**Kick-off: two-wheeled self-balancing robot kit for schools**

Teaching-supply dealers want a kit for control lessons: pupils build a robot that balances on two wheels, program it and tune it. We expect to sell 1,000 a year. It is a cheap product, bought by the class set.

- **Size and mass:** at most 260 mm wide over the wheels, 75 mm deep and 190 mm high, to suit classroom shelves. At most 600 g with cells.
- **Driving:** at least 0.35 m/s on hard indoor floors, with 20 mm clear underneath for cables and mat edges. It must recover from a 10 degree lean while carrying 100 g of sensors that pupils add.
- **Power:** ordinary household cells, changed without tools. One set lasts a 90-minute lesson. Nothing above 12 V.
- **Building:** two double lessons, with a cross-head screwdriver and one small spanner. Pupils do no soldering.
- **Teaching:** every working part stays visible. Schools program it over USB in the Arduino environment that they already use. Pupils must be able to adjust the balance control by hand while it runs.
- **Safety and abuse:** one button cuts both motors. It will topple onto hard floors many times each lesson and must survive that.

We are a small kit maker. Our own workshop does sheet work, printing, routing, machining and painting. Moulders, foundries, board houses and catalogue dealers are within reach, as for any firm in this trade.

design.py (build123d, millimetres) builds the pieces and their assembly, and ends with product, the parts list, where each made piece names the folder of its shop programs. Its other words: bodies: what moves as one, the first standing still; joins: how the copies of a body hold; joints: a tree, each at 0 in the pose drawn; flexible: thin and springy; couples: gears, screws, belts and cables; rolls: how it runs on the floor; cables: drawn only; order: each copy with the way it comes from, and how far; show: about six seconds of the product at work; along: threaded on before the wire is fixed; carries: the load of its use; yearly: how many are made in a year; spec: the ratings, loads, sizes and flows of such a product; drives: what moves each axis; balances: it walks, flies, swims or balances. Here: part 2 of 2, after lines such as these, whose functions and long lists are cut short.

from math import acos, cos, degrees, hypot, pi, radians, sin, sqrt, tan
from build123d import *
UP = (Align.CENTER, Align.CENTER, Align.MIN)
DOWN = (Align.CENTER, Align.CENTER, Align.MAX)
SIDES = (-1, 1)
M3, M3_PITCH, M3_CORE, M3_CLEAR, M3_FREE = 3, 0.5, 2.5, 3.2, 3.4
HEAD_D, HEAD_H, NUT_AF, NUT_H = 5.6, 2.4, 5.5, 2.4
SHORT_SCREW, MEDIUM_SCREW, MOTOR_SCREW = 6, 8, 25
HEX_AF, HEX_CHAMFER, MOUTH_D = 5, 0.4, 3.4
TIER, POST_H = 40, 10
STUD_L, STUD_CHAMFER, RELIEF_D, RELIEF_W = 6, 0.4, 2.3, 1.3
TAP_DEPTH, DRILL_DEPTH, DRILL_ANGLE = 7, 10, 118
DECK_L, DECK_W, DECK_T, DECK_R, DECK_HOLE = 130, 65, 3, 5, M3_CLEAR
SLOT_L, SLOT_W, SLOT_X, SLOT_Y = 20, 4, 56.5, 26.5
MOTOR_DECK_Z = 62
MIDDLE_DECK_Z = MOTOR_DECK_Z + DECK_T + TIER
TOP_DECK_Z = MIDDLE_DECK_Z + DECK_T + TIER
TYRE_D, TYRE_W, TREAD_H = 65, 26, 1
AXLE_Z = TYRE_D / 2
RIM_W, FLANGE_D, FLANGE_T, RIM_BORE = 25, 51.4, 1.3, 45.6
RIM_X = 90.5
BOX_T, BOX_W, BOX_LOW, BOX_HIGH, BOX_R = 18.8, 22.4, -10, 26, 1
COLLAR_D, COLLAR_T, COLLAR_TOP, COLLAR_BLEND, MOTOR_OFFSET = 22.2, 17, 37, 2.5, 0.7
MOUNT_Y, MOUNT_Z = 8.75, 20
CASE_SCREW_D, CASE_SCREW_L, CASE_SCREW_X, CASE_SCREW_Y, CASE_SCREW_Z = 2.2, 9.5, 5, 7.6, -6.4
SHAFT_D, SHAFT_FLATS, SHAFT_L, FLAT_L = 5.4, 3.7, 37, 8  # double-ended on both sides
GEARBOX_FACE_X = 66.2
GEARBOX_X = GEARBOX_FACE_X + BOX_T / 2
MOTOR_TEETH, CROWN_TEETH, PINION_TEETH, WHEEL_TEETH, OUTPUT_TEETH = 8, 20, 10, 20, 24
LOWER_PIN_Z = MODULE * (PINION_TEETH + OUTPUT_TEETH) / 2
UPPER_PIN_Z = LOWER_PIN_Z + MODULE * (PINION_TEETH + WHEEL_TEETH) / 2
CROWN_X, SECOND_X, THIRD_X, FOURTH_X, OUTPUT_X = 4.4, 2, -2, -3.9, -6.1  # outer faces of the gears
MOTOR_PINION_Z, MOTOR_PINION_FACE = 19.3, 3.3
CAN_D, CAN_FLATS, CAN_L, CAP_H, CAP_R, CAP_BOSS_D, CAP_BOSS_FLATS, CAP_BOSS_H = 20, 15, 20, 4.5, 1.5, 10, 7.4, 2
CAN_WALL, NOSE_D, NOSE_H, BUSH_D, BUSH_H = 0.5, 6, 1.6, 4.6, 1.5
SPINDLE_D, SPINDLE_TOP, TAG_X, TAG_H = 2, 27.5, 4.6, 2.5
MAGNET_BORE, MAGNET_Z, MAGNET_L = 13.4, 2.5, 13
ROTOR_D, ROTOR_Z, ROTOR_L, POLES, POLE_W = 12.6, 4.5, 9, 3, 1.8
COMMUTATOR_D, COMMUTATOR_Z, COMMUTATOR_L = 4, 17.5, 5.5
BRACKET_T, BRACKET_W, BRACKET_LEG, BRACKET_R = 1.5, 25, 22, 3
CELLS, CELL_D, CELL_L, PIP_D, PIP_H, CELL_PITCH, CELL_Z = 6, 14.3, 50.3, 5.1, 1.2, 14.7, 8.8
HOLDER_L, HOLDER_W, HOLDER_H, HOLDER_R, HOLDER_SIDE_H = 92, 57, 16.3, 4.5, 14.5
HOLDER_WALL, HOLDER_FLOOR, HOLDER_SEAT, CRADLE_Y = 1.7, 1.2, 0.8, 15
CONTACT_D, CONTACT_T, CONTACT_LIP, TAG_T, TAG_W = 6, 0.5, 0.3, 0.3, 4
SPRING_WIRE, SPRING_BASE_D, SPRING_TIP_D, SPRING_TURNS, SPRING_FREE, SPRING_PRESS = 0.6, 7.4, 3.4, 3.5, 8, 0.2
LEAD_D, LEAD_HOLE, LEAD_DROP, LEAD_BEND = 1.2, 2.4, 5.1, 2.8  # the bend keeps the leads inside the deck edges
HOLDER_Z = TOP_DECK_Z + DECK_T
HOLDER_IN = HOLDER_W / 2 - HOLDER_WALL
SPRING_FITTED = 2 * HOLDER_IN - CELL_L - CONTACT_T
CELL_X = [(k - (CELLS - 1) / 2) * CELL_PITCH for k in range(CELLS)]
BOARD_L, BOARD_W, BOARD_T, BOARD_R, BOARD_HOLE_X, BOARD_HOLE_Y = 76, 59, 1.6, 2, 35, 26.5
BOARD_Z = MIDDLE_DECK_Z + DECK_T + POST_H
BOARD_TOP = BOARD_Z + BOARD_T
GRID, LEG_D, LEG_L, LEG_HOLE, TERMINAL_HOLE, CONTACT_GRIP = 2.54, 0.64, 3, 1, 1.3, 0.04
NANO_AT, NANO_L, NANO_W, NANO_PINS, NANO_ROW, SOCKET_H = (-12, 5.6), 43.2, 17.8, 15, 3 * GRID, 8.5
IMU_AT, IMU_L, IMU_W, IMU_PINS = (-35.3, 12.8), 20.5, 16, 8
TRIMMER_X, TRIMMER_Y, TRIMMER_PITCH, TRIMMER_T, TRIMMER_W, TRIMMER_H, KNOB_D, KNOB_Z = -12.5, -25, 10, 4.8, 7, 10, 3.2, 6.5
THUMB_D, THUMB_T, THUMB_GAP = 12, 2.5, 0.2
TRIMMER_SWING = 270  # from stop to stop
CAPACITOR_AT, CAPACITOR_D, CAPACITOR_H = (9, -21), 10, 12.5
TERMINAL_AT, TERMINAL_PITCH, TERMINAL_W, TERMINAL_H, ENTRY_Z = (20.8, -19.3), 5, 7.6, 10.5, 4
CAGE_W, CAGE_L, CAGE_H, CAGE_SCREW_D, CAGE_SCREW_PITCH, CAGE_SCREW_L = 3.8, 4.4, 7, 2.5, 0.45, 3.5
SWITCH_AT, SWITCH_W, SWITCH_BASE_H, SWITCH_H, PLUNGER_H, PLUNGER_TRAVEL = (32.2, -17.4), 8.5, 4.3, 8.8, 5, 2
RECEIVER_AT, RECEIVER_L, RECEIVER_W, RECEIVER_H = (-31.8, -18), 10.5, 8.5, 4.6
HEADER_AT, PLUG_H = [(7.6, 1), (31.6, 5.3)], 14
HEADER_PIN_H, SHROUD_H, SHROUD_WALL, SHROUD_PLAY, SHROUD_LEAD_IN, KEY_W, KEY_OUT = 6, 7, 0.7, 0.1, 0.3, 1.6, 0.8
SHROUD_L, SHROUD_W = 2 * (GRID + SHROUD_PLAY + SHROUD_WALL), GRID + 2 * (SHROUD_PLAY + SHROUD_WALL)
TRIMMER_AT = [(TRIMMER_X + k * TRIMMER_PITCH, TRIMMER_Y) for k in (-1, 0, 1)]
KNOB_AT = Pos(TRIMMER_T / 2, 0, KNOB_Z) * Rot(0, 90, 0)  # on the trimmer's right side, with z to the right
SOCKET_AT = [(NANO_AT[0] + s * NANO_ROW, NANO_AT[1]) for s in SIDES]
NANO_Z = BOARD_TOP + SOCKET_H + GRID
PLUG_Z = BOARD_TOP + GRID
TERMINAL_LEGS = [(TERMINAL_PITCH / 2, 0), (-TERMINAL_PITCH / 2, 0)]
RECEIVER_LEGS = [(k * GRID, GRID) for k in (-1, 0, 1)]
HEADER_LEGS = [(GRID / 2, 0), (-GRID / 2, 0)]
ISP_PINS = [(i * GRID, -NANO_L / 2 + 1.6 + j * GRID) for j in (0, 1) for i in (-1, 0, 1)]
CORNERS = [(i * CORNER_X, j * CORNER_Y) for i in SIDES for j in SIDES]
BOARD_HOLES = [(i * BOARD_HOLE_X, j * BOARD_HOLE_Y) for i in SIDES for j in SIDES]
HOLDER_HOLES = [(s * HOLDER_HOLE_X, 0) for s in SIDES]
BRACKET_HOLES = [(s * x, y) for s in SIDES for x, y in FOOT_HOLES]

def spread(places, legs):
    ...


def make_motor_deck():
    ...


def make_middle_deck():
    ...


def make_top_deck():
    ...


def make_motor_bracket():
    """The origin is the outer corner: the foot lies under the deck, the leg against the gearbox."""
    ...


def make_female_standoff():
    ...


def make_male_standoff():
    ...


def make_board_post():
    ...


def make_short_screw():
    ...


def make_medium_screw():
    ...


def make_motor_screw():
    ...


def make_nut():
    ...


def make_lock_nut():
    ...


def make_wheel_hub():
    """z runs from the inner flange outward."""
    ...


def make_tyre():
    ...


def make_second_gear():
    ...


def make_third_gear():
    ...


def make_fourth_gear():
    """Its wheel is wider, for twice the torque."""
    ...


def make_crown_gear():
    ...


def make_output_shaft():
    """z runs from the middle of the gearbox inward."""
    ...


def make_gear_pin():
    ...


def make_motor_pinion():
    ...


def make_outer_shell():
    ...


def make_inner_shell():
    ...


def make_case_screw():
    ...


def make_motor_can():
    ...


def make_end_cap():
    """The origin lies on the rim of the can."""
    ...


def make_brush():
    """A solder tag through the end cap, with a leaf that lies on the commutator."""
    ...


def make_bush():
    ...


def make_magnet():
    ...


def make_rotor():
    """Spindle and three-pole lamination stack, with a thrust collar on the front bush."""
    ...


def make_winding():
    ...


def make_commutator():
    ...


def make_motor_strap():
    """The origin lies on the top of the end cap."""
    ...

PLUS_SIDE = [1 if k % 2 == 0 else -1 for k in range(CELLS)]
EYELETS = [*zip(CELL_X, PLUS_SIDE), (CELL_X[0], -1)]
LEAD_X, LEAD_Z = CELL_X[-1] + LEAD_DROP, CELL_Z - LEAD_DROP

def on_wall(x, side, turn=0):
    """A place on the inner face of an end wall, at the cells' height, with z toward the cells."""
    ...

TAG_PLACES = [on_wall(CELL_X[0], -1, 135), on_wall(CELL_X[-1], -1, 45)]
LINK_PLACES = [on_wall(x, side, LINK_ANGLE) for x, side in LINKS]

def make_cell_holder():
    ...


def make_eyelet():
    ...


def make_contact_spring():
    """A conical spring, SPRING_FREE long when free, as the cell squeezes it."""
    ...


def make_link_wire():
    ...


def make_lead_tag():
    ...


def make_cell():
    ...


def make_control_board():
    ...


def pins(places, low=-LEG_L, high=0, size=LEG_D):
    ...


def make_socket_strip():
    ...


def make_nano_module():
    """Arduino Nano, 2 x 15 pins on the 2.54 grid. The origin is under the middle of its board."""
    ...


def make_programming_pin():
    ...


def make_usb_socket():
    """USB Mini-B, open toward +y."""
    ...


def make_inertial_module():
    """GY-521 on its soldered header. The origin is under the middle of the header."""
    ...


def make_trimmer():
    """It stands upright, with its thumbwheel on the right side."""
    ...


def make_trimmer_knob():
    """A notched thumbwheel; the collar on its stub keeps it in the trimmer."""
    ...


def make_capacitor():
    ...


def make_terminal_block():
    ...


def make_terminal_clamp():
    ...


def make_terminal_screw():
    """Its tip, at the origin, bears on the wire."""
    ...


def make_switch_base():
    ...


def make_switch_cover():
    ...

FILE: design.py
def make_switch_plunger():
    """The origin lies in the top of the cover, with the button up."""
    with BuildPart() as plunger:
        with Locations((0, 0, -1)):
            Box(5, 5, SWITCH_H - SWITCH_BASE_H - PLUNGER_TRAVEL, align=DOWN)
            Box(3.8, 3.8, 1 + PLUNGER_TRAVEL, align=UP)
        Box(2.5, 3, PLUNGER_H, align=UP)
        chamfer(plunger.edges().group_by(Axis.Z)[-1], 0.3)
    return plunger.part


def make_infrared_receiver():
    with BuildPart() as receiver:
        Box(RECEIVER_L, RECEIVER_W, RECEIVER_H, align=UP)
        fillet(receiver.edges().group_by(Axis.Z)[-1].sort_by(Axis.Y)[0], 1)
        add(pins(RECEIVER_LEGS))
    return receiver.part


def make_motor_header():
    """Two ways on the 2.54 grid, walled all round, with a keyway in the rear wall. The key of a reversed plug lands on the front wall, above the pins."""
    with BuildPart() as header:
        Box(SHROUD_L, SHROUD_W, GRID + SHROUD_H, align=UP)
        with BuildSketch(Plane.XY.offset(GRID)):
            Rectangle(SHROUD_L - 2 * SHROUD_WALL, SHROUD_W - 2 * SHROUD_WALL)
        extrude(amount=SHROUD_H, mode=Mode.SUBTRACT)
        chamfer(header.faces().sort_by(Axis.Z)[-1].inner_wires()[0].edges(), SHROUD_LEAD_IN)
        with Locations((0, SHROUD_W / 2, GRID)):
            Box(KEY_W + 2 * SHROUD_PLAY, SHROUD_W, SHROUD_H, align=UP, mode=Mode.SUBTRACT)
        add(pins(HEADER_LEGS, high=GRID + HEADER_PIN_H))
    return header.part


def make_motor_plug():
    with BuildPart() as plug:
        Box(2 * GRID, GRID, PLUG_H, align=UP)
        with Locations((0, GRID / 2, 0)):
            Box(KEY_W, 2 * KEY_OUT, SHROUD_H, align=UP)
        add(pins(HEADER_LEGS, 0, HEADER_PIN_H + 0.5, LEG_D - CONTACT_GRIP), mode=Mode.SUBTRACT)
        with Locations(*[(x, y, PLUG_H) for x, y in HEADER_LEGS]):
            Box(1.7, 1.7, 3, align=DOWN, mode=Mode.SUBTRACT)
    return plug.part


# ---------------------------------------------------------------- places

FLIP = Rot(180, 0, 0)
HALF_TURNS = [Rot(0, 0, 180), Rot(0, 0, 0)]  # left, right
GEARBOXES = [turn * Pos(GEARBOX_X, 0, AXLE_Z) for turn in HALF_TURNS]
MOTORS = [box * Pos(MOTOR_OFFSET, 0, BOX_HIGH) for box in GEARBOXES]
HOLDER = Pos(0, 0, HOLDER_Z)


def inward(x, z, y=0):
    """In each gearbox: a place with its z toward the decks and its x up."""
    return [box * Location(Plane((x, y, z), x_dir=(0, 0, 1), z_dir=(-1, 0, 0))) for box in GEARBOXES]


def outward(x, z, y=0):
    return [place * FLIP for place in inward(x, z, y)]


def pairs(way, x, z, y):
    """Rear and front of the left gearbox, then front and rear of the right one."""
    return [way(x, z, s * y)[k] for k in (0, 1) for s in SIDES]


def level(z, *places):
    return [Pos(x, y, z) for x, y in places]


if __name__ == "__main__":
    short_screw, nut = make_short_screw(), make_nut()

    def copies(piece, places):
        return [place * piece for place in places]

    assembly = Compound(children=[
        Pos(0, 0, MOTOR_DECK_Z) * make_motor_deck(),  # Motor deck-1
        Pos(0, 0, MIDDLE_DECK_Z) * make_middle_deck(),  # Middle deck-1
        Pos(0, 0, TOP_DECK_Z) * make_top_deck(),  # Top deck-1
        *copies(make_female_standoff(), level(MOTOR_DECK_Z + DECK_T, *CORNERS)),  # Female standoff
        *copies(make_male_standoff(), level(MIDDLE_DECK_Z + DECK_T, *CORNERS)),  # Male standoff
        *copies(make_board_post(), level(MIDDLE_DECK_Z + DECK_T, *BOARD_HOLES)),  # Board post
        *copies(make_motor_bracket(), [turn * Pos(GEARBOX_FACE_X, 0, MOTOR_DECK_Z) for turn in HALF_TURNS]),  # Motor bracket
        *copies(short_screw, [place * FLIP for place in level(MOTOR_DECK_Z, *CORNERS) + level(MIDDLE_DECK_Z, *BOARD_HOLES)]),  # Short screw
        *copies(short_screw, level(BOARD_TOP, *BOARD_HOLES) + level(HOLDER_Z, *CORNERS)),  # Short screw
        *copies(make_medium_screw(), level(MOTOR_DECK_Z + DECK_T, *BRACKET_HOLES) + level(HOLDER_Z + HOLDER_SEAT, *HOLDER_HOLES)),  # Medium screw
        *copies(make_motor_screw(), pairs(outward, BOX_T / 2, MOUNT_Z, MOUNT_Y)),  # Motor screw
        *copies(nut, [place * Rot(0, 0, 30) for place in level(MOTOR_DECK_Z - BRACKET_T - NUT_H, *BRACKET_HOLES)]),  # Nut
        *copies(nut, level(TOP_DECK_Z - NUT_H, *HOLDER_HOLES)),  # Nut
        *copies(make_lock_nut(), [place * Rot(0, 0, 30) for place in pairs(inward, -BOX_T / 2 - BRACKET_T, MOUNT_Z, MOUNT_Y)]),  # Lock nut
        *copies(make_wheel_hub(), outward(RIM_X - GEARBOX_X, 0)),  # Wheel hub
        *copies(make_tyre(), outward(RIM_X + RIM_W / 2 - GEARBOX_X, 0)),  # Tyre
        *copies(make_inner_shell(), GEARBOXES),  # Inner shell
        *copies(make_outer_shell(), GEARBOXES),  # Outer shell
        *copies(make_case_screw(), pairs(outward, CASE_SCREW_X, CASE_SCREW_Z, CASE_SCREW_Y)),  # Case screw
        *copies(make_gear_pin(), [inward(0, z)[k] for k in (0, 1) for z in (LOWER_PIN_Z, UPPER_PIN_Z)]),  # Gear pin
        *copies(make_output_shaft(), inward(0, 0)),  # Output shaft
        *copies(make_fourth_gear(), inward(FOURTH_X, LOWER_PIN_Z)),  # Fourth gear
        *copies(make_third_gear(), inward(THIRD_X, UPPER_PIN_Z)),  # Third gear
        *copies(make_second_gear(), inward(SECOND_X, LOWER_PIN_Z)),  # Second gear
        *copies(make_crown_gear(), inward(CROWN_X, UPPER_PIN_Z)),  # Crown gear
        *copies(make_motor_pinion(), [motor * Pos(0, 0, MOTOR_PINION_Z - BOX_HIGH) for motor in MOTORS]),  # Motor pinion
        *copies(make_motor_can(), MOTORS),  # Motor can
        *copies(make_end_cap(), [motor * Pos(0, 0, CAN_L) for motor in MOTORS]),  # End cap
        *copies(make_brush(), [motor * Pos(0, 0, CAN_L) * turn for motor in MOTORS for turn in HALF_TURNS]),  # Brush
        *copies(make_bush(), [motor * Pos(0, 0, z) for motor in MOTORS for z in (CAN_WALL - BUSH_H, CAN_L + CAP_H - 1.2)]),  # Bush
        *copies(make_magnet(), [motor * Pos(0, 0, MAGNET_Z) * turn for motor in MOTORS for turn in HALF_TURNS]),  # Magnet
        *copies(make_rotor(), MOTORS),  # Rotor
        *copies(make_winding(), [motor * Pos(0, 0, ROTOR_Z + ROTOR_L / 2) * Rot(0, 0, 360 * k / POLES) for motor in MOTORS for k in range(POLES)]),  # Winding
        *copies(make_commutator(), [motor * Pos(0, 0, COMMUTATOR_Z) for motor in MOTORS]),  # Commutator
        *copies(make_motor_strap(), [motor * Pos(0, 0, CAN_L + CAP_H) for motor in MOTORS]),  # Motor strap
        HOLDER * make_cell_holder(),  # Cell holder-1
        *copies(make_eyelet(), [HOLDER * on_wall(x, side) for x, side in EYELETS]),  # Eyelet
        *copies(make_contact_spring(), [HOLDER * on_wall(x, -side, 135 if x == CELL_X[0] else 160) for x, side in zip(CELL_X, PLUS_SIDE)]),  # Contact spring
        *copies(make_link_wire(), [HOLDER * place for place in LINK_PLACES]),  # Link wire
        *copies(make_lead_tag(), [HOLDER * place for place in TAG_PLACES]),  # Lead tag
        *copies(make_cell(), [HOLDER * on_wall(x, -side) * Pos(0, 0, SPRING_FITTED) for x, side in zip(CELL_X, PLUS_SIDE)]),  # Cell
        Pos(0, 0, BOARD_Z) * make_control_board(),  # Control board-1
        *copies(make_socket_strip(), level(BOARD_TOP, *SOCKET_AT)),  # Socket strip
        Pos(*NANO_AT, NANO_Z) * make_nano_module(),  # Nano module-1
        *copies(make_programming_pin(), level(NANO_Z + BOARD_T, *spread([NANO_AT], ISP_PINS))),  # Programming pin
        Pos(*NANO_AT, NANO_Z) * Pos(0, NANO_L / 2 - 3, BOARD_T) * make_usb_socket(),  # USB socket-1
        Pos(*IMU_AT, BOARD_TOP) * make_inertial_module(),  # Inertial module-1
        *copies(make_trimmer(), level(BOARD_TOP, *TRIMMER_AT)),  # Trimmer
        *copies(make_trimmer_knob(), [place * KNOB_AT for place in level(BOARD_TOP, *TRIMMER_AT)]),  # Trimmer knob
        Pos(*CAPACITOR_AT, BOARD_TOP) * make_capacitor(),  # Capacitor-1
        Pos(*TERMINAL_AT, BOARD_TOP) * make_terminal_block(),  # Terminal block-1
        *copies(make_terminal_clamp(), level(BOARD_TOP, *spread([TERMINAL_AT], TERMINAL_LEGS))),  # Terminal clamp
        *copies(make_terminal_screw(), level(BOARD_TOP + ENTRY_Z + LEAD_D / 2, *spread([TERMINAL_AT], TERMINAL_LEGS))),  # Terminal screw
        Pos(*SWITCH_AT, BOARD_TOP) * make_switch_base(),  # Switch base-1
        Pos(*SWITCH_AT, BOARD_TOP + SWITCH_BASE_H) * make_switch_cover(),  # Switch cover-1
        Pos(*SWITCH_AT, BOARD_TOP + SWITCH_H) * make_switch_plunger(),  # Switch plunger-1
        Pos(*RECEIVER_AT, BOARD_TOP) * make_infrared_receiver(),  # Infrared receiver-1
        *copies(make_motor_header(), level(BOARD_TOP, *HEADER_AT)),  # Motor header
        *copies(make_motor_plug(), level(PLUG_Z, *HEADER_AT)),  # Motor plug
    ])

# ---------------------------------------------------------------- product

GEARMOTOR = "TT motor with gearbox 1:48, 3-6 V, 1.2 A at stall"
WHEEL = f"TT wheel {TYRE_D} x {TYRE_W} with its tyre, for the {SHAFT_D} x {SHAFT_FLATS} shaft"
HOLDER_UNIT = f"battery holder 6 x AA, with contact springs {SPRING_FREE} mm long when free"
NANO = "Arduino Nano module, ATmega328P, 7-12 V in, 5 V out"
TRIMMER = f"upright trimmer potentiometer with {THUMB_D} mm thumbwheel, 10 kohm 0.1 W"
TERMINAL = "screw terminal 2-way with cross-head screws, 5 mm pitch, 10 A"
SWITCH = "latching push switch 8.5 x 8.5, 2 poles, 30 V 0.1 A"


def made(folder, material, finish):
    return {"folder": folder, "material": material, "finish": finish}


def bought(name, material, finish, grams):
    return {"bought": name, "material": material, "finish": finish, "grams": grams}


def thread(male, start, end, d=M3, pitch=M3_PITCH):
    return {"male": male, "d": d, "pitch": pitch, "from": [0, 0, start], "to": [0, 0, end]}


def named(piece, *numbers):
    return [f"{piece}-{n}" for n in numbers]


def of_side(k, **counts):
    """The copies in the left (0) or right (1) gearmotor, from the number of each that it holds."""
    return [f"{piece.replace('_', ' ')}-{k * count + n + 1}" for piece, count in counts.items() for n in range(count)]


def point(place):
    return [round(v, 3) for v in place.position]


def lead(colour, *stations):
    """A wire through stations of x, y, z and a direction."""
    return {"d": LEAD_D, "finish": f"{colour} plastic", "through": [["frame", list(at[:3]), list(at[3:])] for at in stations]}


def from_holder(side):
    z = HOLDER_Z + LEAD_Z
    return (side * LEAD_X, -HOLDER_IN - TAG_T, z, 0, -1, 0), (side * (LEAD_X + 0.3), -HOLDER_W / 2, z, side * 0.4, -0.9, 0), (side * (LEAD_X + 4.6), -HOLDER_W / 2 - LEAD_BEND, z, side, 0, 0)


def into_terminal(way):
    return (way[0], way[1] - 6, BOARD_TOP + ENTRY_Z, 0, 1, 0), (*way, BOARD_TOP + ENTRY_Z, 0, 1, 0)


def into_plug(way, side, aside, bow):
    return (way[0] + side * bow, way[1] + aside, PLUG_TOP + bow, -side, 0, 0), (*way, PLUG_TOP, 0, 0, -1), (*way, PLUG_TOP - 3, 0, 0, -1)


bodies, joints, couples, drives, gearmotors = {"frame": []}, [], [], [], []
for k, (hand, s) in enumerate((("left", -1), ("right", 1))):
    third, fourth = of_side(k, Third_gear=1, Fourth_gear=1)
    output, second, crown, pinion, rotor, can = of_side(k, Output_shaft=1, Second_gear=1, Crown_gear=1, Motor_pinion=1, Rotor=1, Motor_can=1)
    train = [
        ("wheel", [output, *of_side(k, Wheel_hub=1, Tyre=1)], inward(0, 0)[k], None),
        ("fourth gear", [fourth], inward(FOURTH_X, LOWER_PIN_Z)[k], -OUTPUT_TEETH / PINION_TEETH),
        ("third gear", [third], inward(THIRD_X, UPPER_PIN_Z)[k], -WHEEL_TEETH / PINION_TEETH),
        ("second gear", [second], inward(SECOND_X, LOWER_PIN_Z)[k], -WHEEL_TEETH / PINION_TEETH),
        ("crown gear", [crown], inward(CROWN_X, UPPER_PIN_Z)[k], -WHEEL_TEETH / PINION_TEETH),
        ("rotor", [pinion, rotor, *of_side(k, Winding=POLES, Commutator=1)], MOTORS[k], -s * CROWN_TEETH / MOTOR_TEETH),
    ]
    for stage, (name, members, place, ratio) in enumerate(train):
        bodies[f"{hand} {name}"] = members
        joints.append({"name": f"{hand} {name}", "type": "hinge", "on": "frame", "moves": f"{hand} {name}", "at": point(place), "axis": [0, 0, 1] if name == "rotor" else [1, 0, 0]})
        if ratio:
            couples.append({"follows": f"{hand} {name}", "drive": f"{hand} {train[stage - 1][0]}", "ratio": ratio, "between": [members[0], train[stage - 1][1][0]]})
    drives.append({"joint": f"{hand} wheel", "by": [can, rotor], "rated": 0.03, "peak": 0.08, "speed": 720, "brake": False})
    gearmotors.append(of_side(k, Inner_shell=1, Outer_shell=1, Case_screw=2, Gear_pin=2, Output_shaft=1, Fourth_gear=1, Third_gear=1, Second_gear=1, Crown_gear=1, Motor_pinion=1,
                              Motor_can=1, End_cap=1, Brush=2, Bush=2, Magnet=2, Rotor=1, Winding=POLES, Commutator=1, Motor_strap=1))

# The button latches and springs back inside the switch; the trimmers stay set by their own friction.
bodies["power button"] = ["Switch plunger-1"]
joints.append({"name": "power button", "type": "slide", "on": "frame", "moves": "power button", "at": [*SWITCH_AT, BOARD_TOP + SWITCH_H], "axis": [0, 0, -1],
               "range": [0, PLUNGER_TRAVEL], "holds_by": ["Switch cover-1", "Switch plunger-1"]})
for n, (gain, at) in enumerate(zip("PID", TRIMMER_AT), 1):
    bodies[f"{gain} gain"] = [f"Trimmer knob-{n}"]
    joints.append({"name": f"{gain} gain", "type": "hinge", "on": "frame", "moves": f"{gain} gain", "at": [at[0] + TRIMMER_T / 2, at[1], BOARD_TOP + KNOB_Z], "axis": [1, 0, 0],
                   "range": [-TRIMMER_SWING / 2, TRIMMER_SWING / 2], "holds_by": [f"Trimmer-{n}", f"Trimmer knob-{n}"]})

TAG_TOP = AXLE_Z + BOX_HIGH + CAN_L + CAP_H + TAG_H
MOTOR_X = GEARBOX_X + MOTOR_OFFSET
MIDDLE_SLOT_Z, TOP_SLOT_Z = MIDDLE_DECK_Z + DECK_T / 2, TOP_DECK_Z + DECK_T / 2
PLUG_TOP = PLUG_Z + PLUG_H
LEFT_WAYS, RIGHT_WAYS = (spread([at], HEADER_LEGS) for at in HEADER_AT)
PLUS_WAY, MINUS_WAY = spread([TERMINAL_AT], TERMINAL_LEGS)

product = {
    "name": "Two-wheeled self-kit",
    "yearly": 1000,
    "pieces": {
        "Motor deck": made("motor_deck", "polycarbonate", "#b40c14 plastic"),
        "Middle deck": made("middle_deck", "polycarbonate", "#b40c14 plastic"),
        "Top deck": made("top_deck", "polycarbonate", "#b40c14 plastic"),
        "Motor bracket": made("motor_bracket", "structural steel S355", "#17692e paint"),
        "Female standoff": bought(f"hexagon spacer M3 x {TIER}, female-female, {HEX_AF} AF", "brass", "brass", 6.3)
        | {"threads": [thread(False, 0, TAP_DEPTH), thread(False, TIER, TIER - TAP_DEPTH)]},
        "Male standoff": bought(f"hexagon spacer M3 x {TIER} + {STUD_L}, male-female, {HEX_AF} AF", "brass", "brass", 7.2)
        | {"threads": [thread(True, -RELIEF_W, -STUD_L), thread(False, TIER, TIER - TAP_DEPTH)]},
        "Board post": bought(f"hexagon spacer M3 x {POST_H}, tapped through, {HEX_AF} AF", "brass", "brass", 1.2) | {"threads": [thread(False, 0, POST_H)]},
        "Wheel hub": bought(WHEEL, "ABS", "#dba800 plastic", 10),
        "Tyre": bought(WHEEL, "TPU", "black rubber", 16.5),
        "Control board": made("control_board", "FR4", "#1f5a34 plastic"),
        # Short and medium screws are bought with a polyamide locking patch, DIN 267-28, which is left undrawn
        "Short screw": {"bought": f"ISO7045 M3x{SHORT_SCREW}", "finish": "zinc steel"},
        "Medium screw": {"bought": f"ISO7045 M3x{MEDIUM_SCREW}", "finish": "zinc steel"},
        "Motor screw": {"bought": f"ISO7045 M3x{MOTOR_SCREW}", "finish": "zinc steel"},
        "Nut": {"bought": "ISO4032 M3", "finish": "zinc steel"},
        "Lock nut": {"bought": "ISO10511 M3", "finish": "zinc steel"},
        "Inner shell": bought(GEARMOTOR, "ABS", "#d4bc0c plastic", 4),
        "Outer shell": bought(GEARMOTOR, "ABS", "#d4bc0c plastic", 3.6),
        "Case screw": bought(GEARMOTOR, "steel", "zinc steel", 0.4),
        "Gear pin": bought(GEARMOTOR, "steel", "steel", 0.25),
        "Output shaft": bought(GEARMOTOR, "acetal (POM)", "white plastic", 1.3),
        "Fourth gear": bought(GEARMOTOR, "acetal (POM)", "white plastic", 0.25),
        "Third gear": bought(GEARMOTOR, "acetal (POM)", "white plastic", 0.2),
        "Second gear": bought(GEARMOTOR, "acetal (POM)", "white plastic", 0.3),
        "Crown gear": bought(GEARMOTOR, "acetal (POM)", "white plastic", 0.25),
        "Motor pinion": bought(GEARMOTOR, "acetal (POM)", "white plastic", 0.05),
        "Motor can": bought(GEARMOTOR, "steel", "zinc steel", 5.5),
        "End cap": bought(GEARMOTOR, "PA6", "black plastic", 1),
        "Brush": bought(GEARMOTOR, "phosphor bronze", "copper", 0.05),
        "Bush": bought(GEARMOTOR, "sintered bronze", "bronze", 0.15),
        "Magnet": bought(GEARMOTOR, "ferrite", "dark grey paint", 2.4),
        "Rotor": bought(GEARMOTOR, "steel", "steel", 4.6),
        "Winding": bought(GEARMOTOR, "copper", "copper", 0.7),
        "Commutator": bought(GEARMOTOR, "copper", "copper", 0.3),
        "Motor strap": bought(GEARMOTOR, "PVC", "clear", 1.1),
        "Cell holder": bought(HOLDER_UNIT, "PP", "black plastic", 16),
        "Eyelet": bought(HOLDER_UNIT, "brass", "nickel", 0.15),
        "Contact spring": bought(HOLDER_UNIT, "spring steel", "nickel", 0.13) | {"flexible": True},
        "Link wire": bought(HOLDER_UNIT, "spring steel", "nickel", 0.03),
        "Lead tag": bought(HOLDER_UNIT, "brass", "nickel", 0.1),
        "Cell": {"bought": "CELL AA", "finish": "#cdb25a paint", "grams": 23},
        "Socket strip": bought("socket strip 1 x 15, 2.54 mm pitch, 3 A", "PBT-GF30", "black plastic", 1.2),
        "Nano module": bought(NANO, "FR4", "#141a2c paint", 5.5),
        "Programming pin": bought(NANO, "brass", "nickel", 0.03),
        "USB socket": bought(NANO, "steel", "nickel", 0.6),
        "Inertial module": bought("GY-521 gyro and accelerometer module, MPU-6050, 5 V 4 mA", "FR4", "#161e38 paint", 2),
        "Trimmer": bought(TRIMMER, "PBT-GF30", "#1c4fa8 plastic", 0.5),
        "Trimmer knob": bought(TRIMMER, "PA6", "light grey plastic", 0.35),
        "Capacitor": bought("electrolytic capacitor 1000 uF 16 V, 10 x 12.5", "aluminium", "black plastic", 1.6),
        "Terminal block": bought(TERMINAL, "PA6", "#1c4fa8 plastic", 0.6),
        "Terminal clamp": bought(TERMINAL, "brass", "nickel", 0.6) | {"threads": [thread(False, CAGE_H, ENTRY_Z + 1, CAGE_SCREW_D, CAGE_SCREW_PITCH)]},
        "Terminal screw": bought(TERMINAL, "steel", "zinc steel", 0.25) | {"threads": [thread(True, CAGE_SCREW_L, 0, CAGE_SCREW_D, CAGE_SCREW_PITCH)]},
        "Switch base": bought(SWITCH, "PA6", "black plastic", 0.5),
        "Switch cover": bought(SWITCH, "acetal (POM)", "grey plastic", 0.3),
        "Switch plunger": bought(SWITCH, "acetal (POM)", "light grey plastic", 0.15),
        "Infrared receiver": bought("infrared receiver 38 kHz, 5 V 1 mA", "epoxy", "#2a1c1e plastic", 0.7),
        "Motor header": bought("shrouded pin header 2-way with keyway, 2.54 mm pitch, 3 A", "PBT-GF30", "black plastic", 0.4),
        "Motor plug": bought("polarised crimp plug 2-way, 2.54 mm pitch, 3 A", "PA6", "black plastic", 0.3),
    },
    "bodies": bodies,
    "joins": [
        *[[f"Wheel hub-{n}", f"Output shaft-{n}", "press"] for n in (1, 2)],
        *[[part, "Control board-1", "solder"] for part in (*named("Socket strip", 1, 2), *named("Trimmer", 1, 2, 3), *named("Terminal clamp", 1, 2), *named("Motor header", 1, 2),
                                                           "Inertial module-1", "Capacitor-1", "Switch base-1", "Infrared receiver-1")],
        # A cell has no catch: its spring presses the plus pip into the dish of its contact
        *[[f"Cell-{n}", f"Contact spring-{n}", "snap"] for n in range(1, CELLS + 1)],
        *[[f"Terminal clamp-{n}", "Terminal block-1", "press"] for n in (1, 2)],
        # Pins are gripped by spring contacts in their sockets and pull out by hand
        *[["Nano module-1", f"Socket strip-{n}", "press"] for n in (1, 2)],
        *[[f"Motor plug-{n}", f"Motor header-{n}", "press"] for n in (1, 2)],
    ],
    "joints": joints,
    "couples": couples,
    "drives": drives,
    "balances": True,
    "rolls": {"along": [0, -1, 0], "wheels": [["left wheel", "Tyre-1"], ["right wheel", "Tyre-2"]]},
    # Rails:
    #   9 V, 0.5 A balancing, 1.9 A with both motors stalled (2.5 A as the cells sag): six AA cells > red and black lead > terminal J1 > resettable fuse F1, 1.5 A > reverse guard Q1 > power transistor Q2.
    #   The push switch SW1 is the stop: it works the gates of Q1 and Q2 with 1 mA, and so cuts both drives.
    #   6.2 V, 3 A: 9 V rail > step-down converter U3, which limits its current on a short > gate drivers U1 and U5 and both bridges. A motor sees 6 V at full duty.
    #   8.4 V or more, 40 mA: 9 V rail > step-up converter U4, which works down to 2 V > the Nano's input.
    #   5 V, 40 mA: the Nano's regulator > inertial module, three trimmers and infrared receiver, all by tracks on the board.
    # Left motor: bridge Q3 to Q6 on gate driver U1 (over 5 A steady; stall 1.2 A, a reversal from full speed 2.2 A for a moment) > resettable fuse F2, 0.75 A, which carries the rated load and opens on a short
    #   > header J2 > red and black lead, 0.35 mm2, through the left slot.
    # Right motor: bridge Q7 to Q10 on gate driver U5 > fuse F3 > header J3 > black and red lead through the right slot. Its plug is wired the other way round, as the motor faces the other way,
    #   so both wheels still drive the right way if the two plugs change places.
    # The transistors' body diodes carry the windings' current, and a two-way suppressor lies across each header.
    # Bridge inputs: D5 and D6 (Timer0) on the left, D10 and D9 (Timer1) on the right, all at 976 Hz; with both low, as in a reset, a motor is braked. Timer2 is left to the receiver, on D2.
    # Inertial module: I2C on A4 and A5. Trimmers: A0 to A2. Battery voltage: A7. There are no brakes, encoders or fans.
    "cables": [
        lead("black", *from_holder(-1), (-53, -24, TOP_SLOT_Z + 5.5, -0.3, 1, 0.1), (-56.5, -8, TOP_SLOT_Z + 6.5, -0.1, 1, 0), (-SLOT_X, -2, TOP_SLOT_Z, 0, 0, -1),
             (-49, -4, TOP_DECK_Z - 4.5, 1, -0.2, 0), (-12, -7, TOP_DECK_Z - 3.5, 1, -0.2, 0), (8, -19, BOARD_TOP + 19, 0.6, -0.7, -0.4), (17, -31, BOARD_TOP + 10, 0.3, 0, -1), *into_terminal(MINUS_WAY)),
        lead("red", *from_holder(1), (53, -24, TOP_SLOT_Z + 5.5, 0.3, 1, 0.1), (56, -12, TOP_SLOT_Z + 6.5, 0.1, 1, 0), (SLOT_X, -5, TOP_SLOT_Z, 0, 0, -1),
             (52.5, -7, BOARD_TOP + 13, 0, -0.3, -1), (55.5, -19, BOARD_TOP - 2, -0.1, -1, -0.5), (41, -31, BOARD_TOP - 1, -1, 0, 0.2), (29, -31, BOARD_TOP + 3, -1, 0, 0.3), *into_terminal(PLUS_WAY)),
        lead("red", (-MOTOR_X - TAG_X, 0, TAG_TOP, 0.3, 0, 1), (-68, -1, MIDDLE_DECK_Z - 7.5, 1, 0, 0.3), (-SLOT_X, -2, MIDDLE_SLOT_Z, 0.3, 0, 1), (-45, -2.5, BOARD_TOP - 1, 1, 0, 0.9),
             (-33, -1, BOARD_TOP + 10, 1, 0.1, 0.9), *into_plug(LEFT_WAYS[0], -1, -1.5, 8)),
        lead("black", (-MOTOR_X + TAG_X, 0, TAG_TOP, 0.4, 0, 1), (-64, 1, MIDDLE_DECK_Z - 8, 1, 0, 0.9), (-SLOT_X, 1, MIDDLE_SLOT_Z, 0.3, 0, 1), (-45.5, 0.5, BOARD_TOP + 1, 1, 0, 1),
             (-34, 1, BOARD_TOP + 12, 1, 0, 0.8), *into_plug(LEFT_WAYS[1], -1, 0, 6)),
        lead("red", (MOTOR_X + TAG_X, 0, TAG_TOP, -0.3, 0, 1), (68, -3, MIDDLE_DECK_Z - 7.5, -1, -0.2, 0.3), (SLOT_X, -4, MIDDLE_SLOT_Z, -0.2, 0.2, 1), (52.5, 6, BOARD_TOP + 5, -0.1, 0.3, 1),
             *into_plug(RIGHT_WAYS[1], 1, 2, 8)),
        lead("black", (MOTOR_X - TAG_X, 0, TAG_TOP, -0.4, 0, 1), (64, 0, MIDDLE_DECK_Z - 8, -1, 0, 0.9), (SLOT_X, -1, MIDDLE_SLOT_Z, -0.3, 0.1, 1), (49.5, 2, BOARD_TOP - 4, -0.7, 0.2, 1),
             (44.5, 3.5, BOARD_TOP + 10, -0.1, 0, 1), *into_plug(RIGHT_WAYS[0], 1, -1.5, 6)),
    ],
    # Screws and standoffs on polycarbonate are only nipped up, 0.1 N m past seating; the screws' locking patch keeps them.
    "order": [
        {"put": ["Motor deck-1"]},
        {"put": named("Motor bracket", 1, 2), "from": [0, 0, -1], "travel": 30},
        {"put": named("Medium screw", *range(1, 7)), "from": [0, 0, 1], "travel": 15},
        {"put": named("Nut", *range(1, 7)), "from": [0, 0, -1], "travel": 30},
        {"put": gearmotors[0], "from": [-1, 0, 0], "travel": 30},
        {"put": gearmotors[1], "from": [1, 0, 0], "travel": 30},
        {"put": named("Motor screw", 1, 2), "from": [-1, 0, 0], "travel": 35},
        {"put": named("Motor screw", 3, 4), "from": [1, 0, 0], "travel": 35},
        {"put": named("Lock nut", 1, 2), "from": [1, 0, 0], "travel": 25},
        {"put": named("Lock nut", 3, 4), "from": [-1, 0, 0], "travel": 25},
        {"put": named("Female standoff", 1, 2, 3, 4), "from": [0, 0, 1], "travel": 30},
        {"put": named("Short screw", 1, 2, 3, 4), "from": [0, 0, -1], "travel": 15},

        {"group": "controller", "steps": [
            {"put": ["Control board-1"]},
            {"put": ["Infrared receiver-1", "Inertial module-1", "Capacitor-1", *named("Socket strip", 1, 2), *named("Motor header", 1, 2)], "from": [0, 0, 1], "travel": 20},
            *[{"put": [f"Trimmer-{n}", f"Trimmer knob-{n}"], "from": [0, 0, 1], "travel": 20} for n in (1, 2, 3)],
            {"put": ["Terminal block-1", *named("Terminal clamp", 1, 2), *named("Terminal screw", 1, 2)], "from": [0, 0, 1], "travel": 20},
            {"put": ["Switch base-1", "Switch cover-1", "Switch plunger-1"], "from": [0, 0, 1], "travel": 20},
            {"put": ["Nano module-1", "USB socket-1", *named("Programming pin", *range(1, 7))], "from": [0, 0, 1], "travel": 20},
        ]},
        {"group": "middle tier", "steps": [
            {"put": ["Middle deck-1"]},
            {"put": named("Board post", 1, 2, 3, 4), "from": [0, 0, 1], "travel": 15},
            {"put": named("Short screw", 5, 6, 7, 8), "from": [0, 0, -1], "travel": 15},
            {"put": ["@controller"], "from": [0, 0, 1], "travel": 30},
            {"put": named("Short screw", 9, 10, 11, 12), "from": [0, 0, 1], "travel": 30},
        ]},
        {"put": ["@middle tier"], "from": [0, 0, 1], "travel": 30},
        {"put": named("Male standoff", 1, 2, 3, 4), "from": [0, 0, 1], "travel": 40},
        {"put": named("Motor plug", 1, 2), "from": [0, 0, 1], "travel": 30},
        {"group": "top tier", "steps": [
            {"put": ["Top deck-1"]},
            {"put": ["Cell holder-1", *named("Eyelet", *range(1, 8)), *named("Contact spring", *range(1, 7)), *named("Link wire", *range(1, 6)), *named("Lead tag", 1, 2)], "from": [0, 0, 1], "travel": 20},
            {"put": named("Medium screw", 7, 8), "from": [0, 0, 1], "travel": 25},
            {"put": named("Nut", 7, 8), "from": [0, 0, -1], "travel": 10},
        ]},
        # The battery leads are screwed into the terminal first, with the top tier held 20 mm to the rear; leads have no steps
        {"put": ["@top tier"], "from": [0, 0, 1], "travel": 30},
        {"put": named("Short screw", 13, 14, 15, 16), "from": [0, 0, 1], "travel": 25},
        # Each wheel is pressed on with about 35 N, against a thumb on the shaft's inner end.
        *[{"put": [f"Wheel hub-{n}", f"Tyre-{n}"], "from": [s, 0, 0], "travel": 20} for n, s in ((1, -1), (2, 1))],
        *[{"put": [f"Cell-{n}"], "path": [[0, -side * (CONTACT_LIP + 0.05), 0], [0, 0, 25]]} for n, side in enumerate(PLUS_SIDE, 1)],
    ],
    "show": [
        {"move": {"power button": PLUNGER_TRAVEL}, "seconds": 0.5},
        {"move": {"roll": -15}, "seconds": 0.5},
        {"move": {"roll": 230}, "seconds": 1.8},
        {"move": {"roll": 205}, "seconds": 0.5},
        {"move": {"roll": -25}, "seconds": 1.8},
        {"move": {"roll": 10}, "seconds": 0.5},
        {"move": {"roll": 0}, "seconds": 0.4},
    ],
    "carries": [{"on": ["Motor deck-1"], "newtons": 1}],  # sensors that the pupil adds
    "spec": {"grams": 510, "volts": 9, "size": [2 * RIM_X + RIM_W + TYRE_W, DECK_W, HOLDER_Z + HOLDER_H],
             "loads": [{"joint": drive["joint"], "newton_metres": drive["peak"]} for drive in drives]},
}
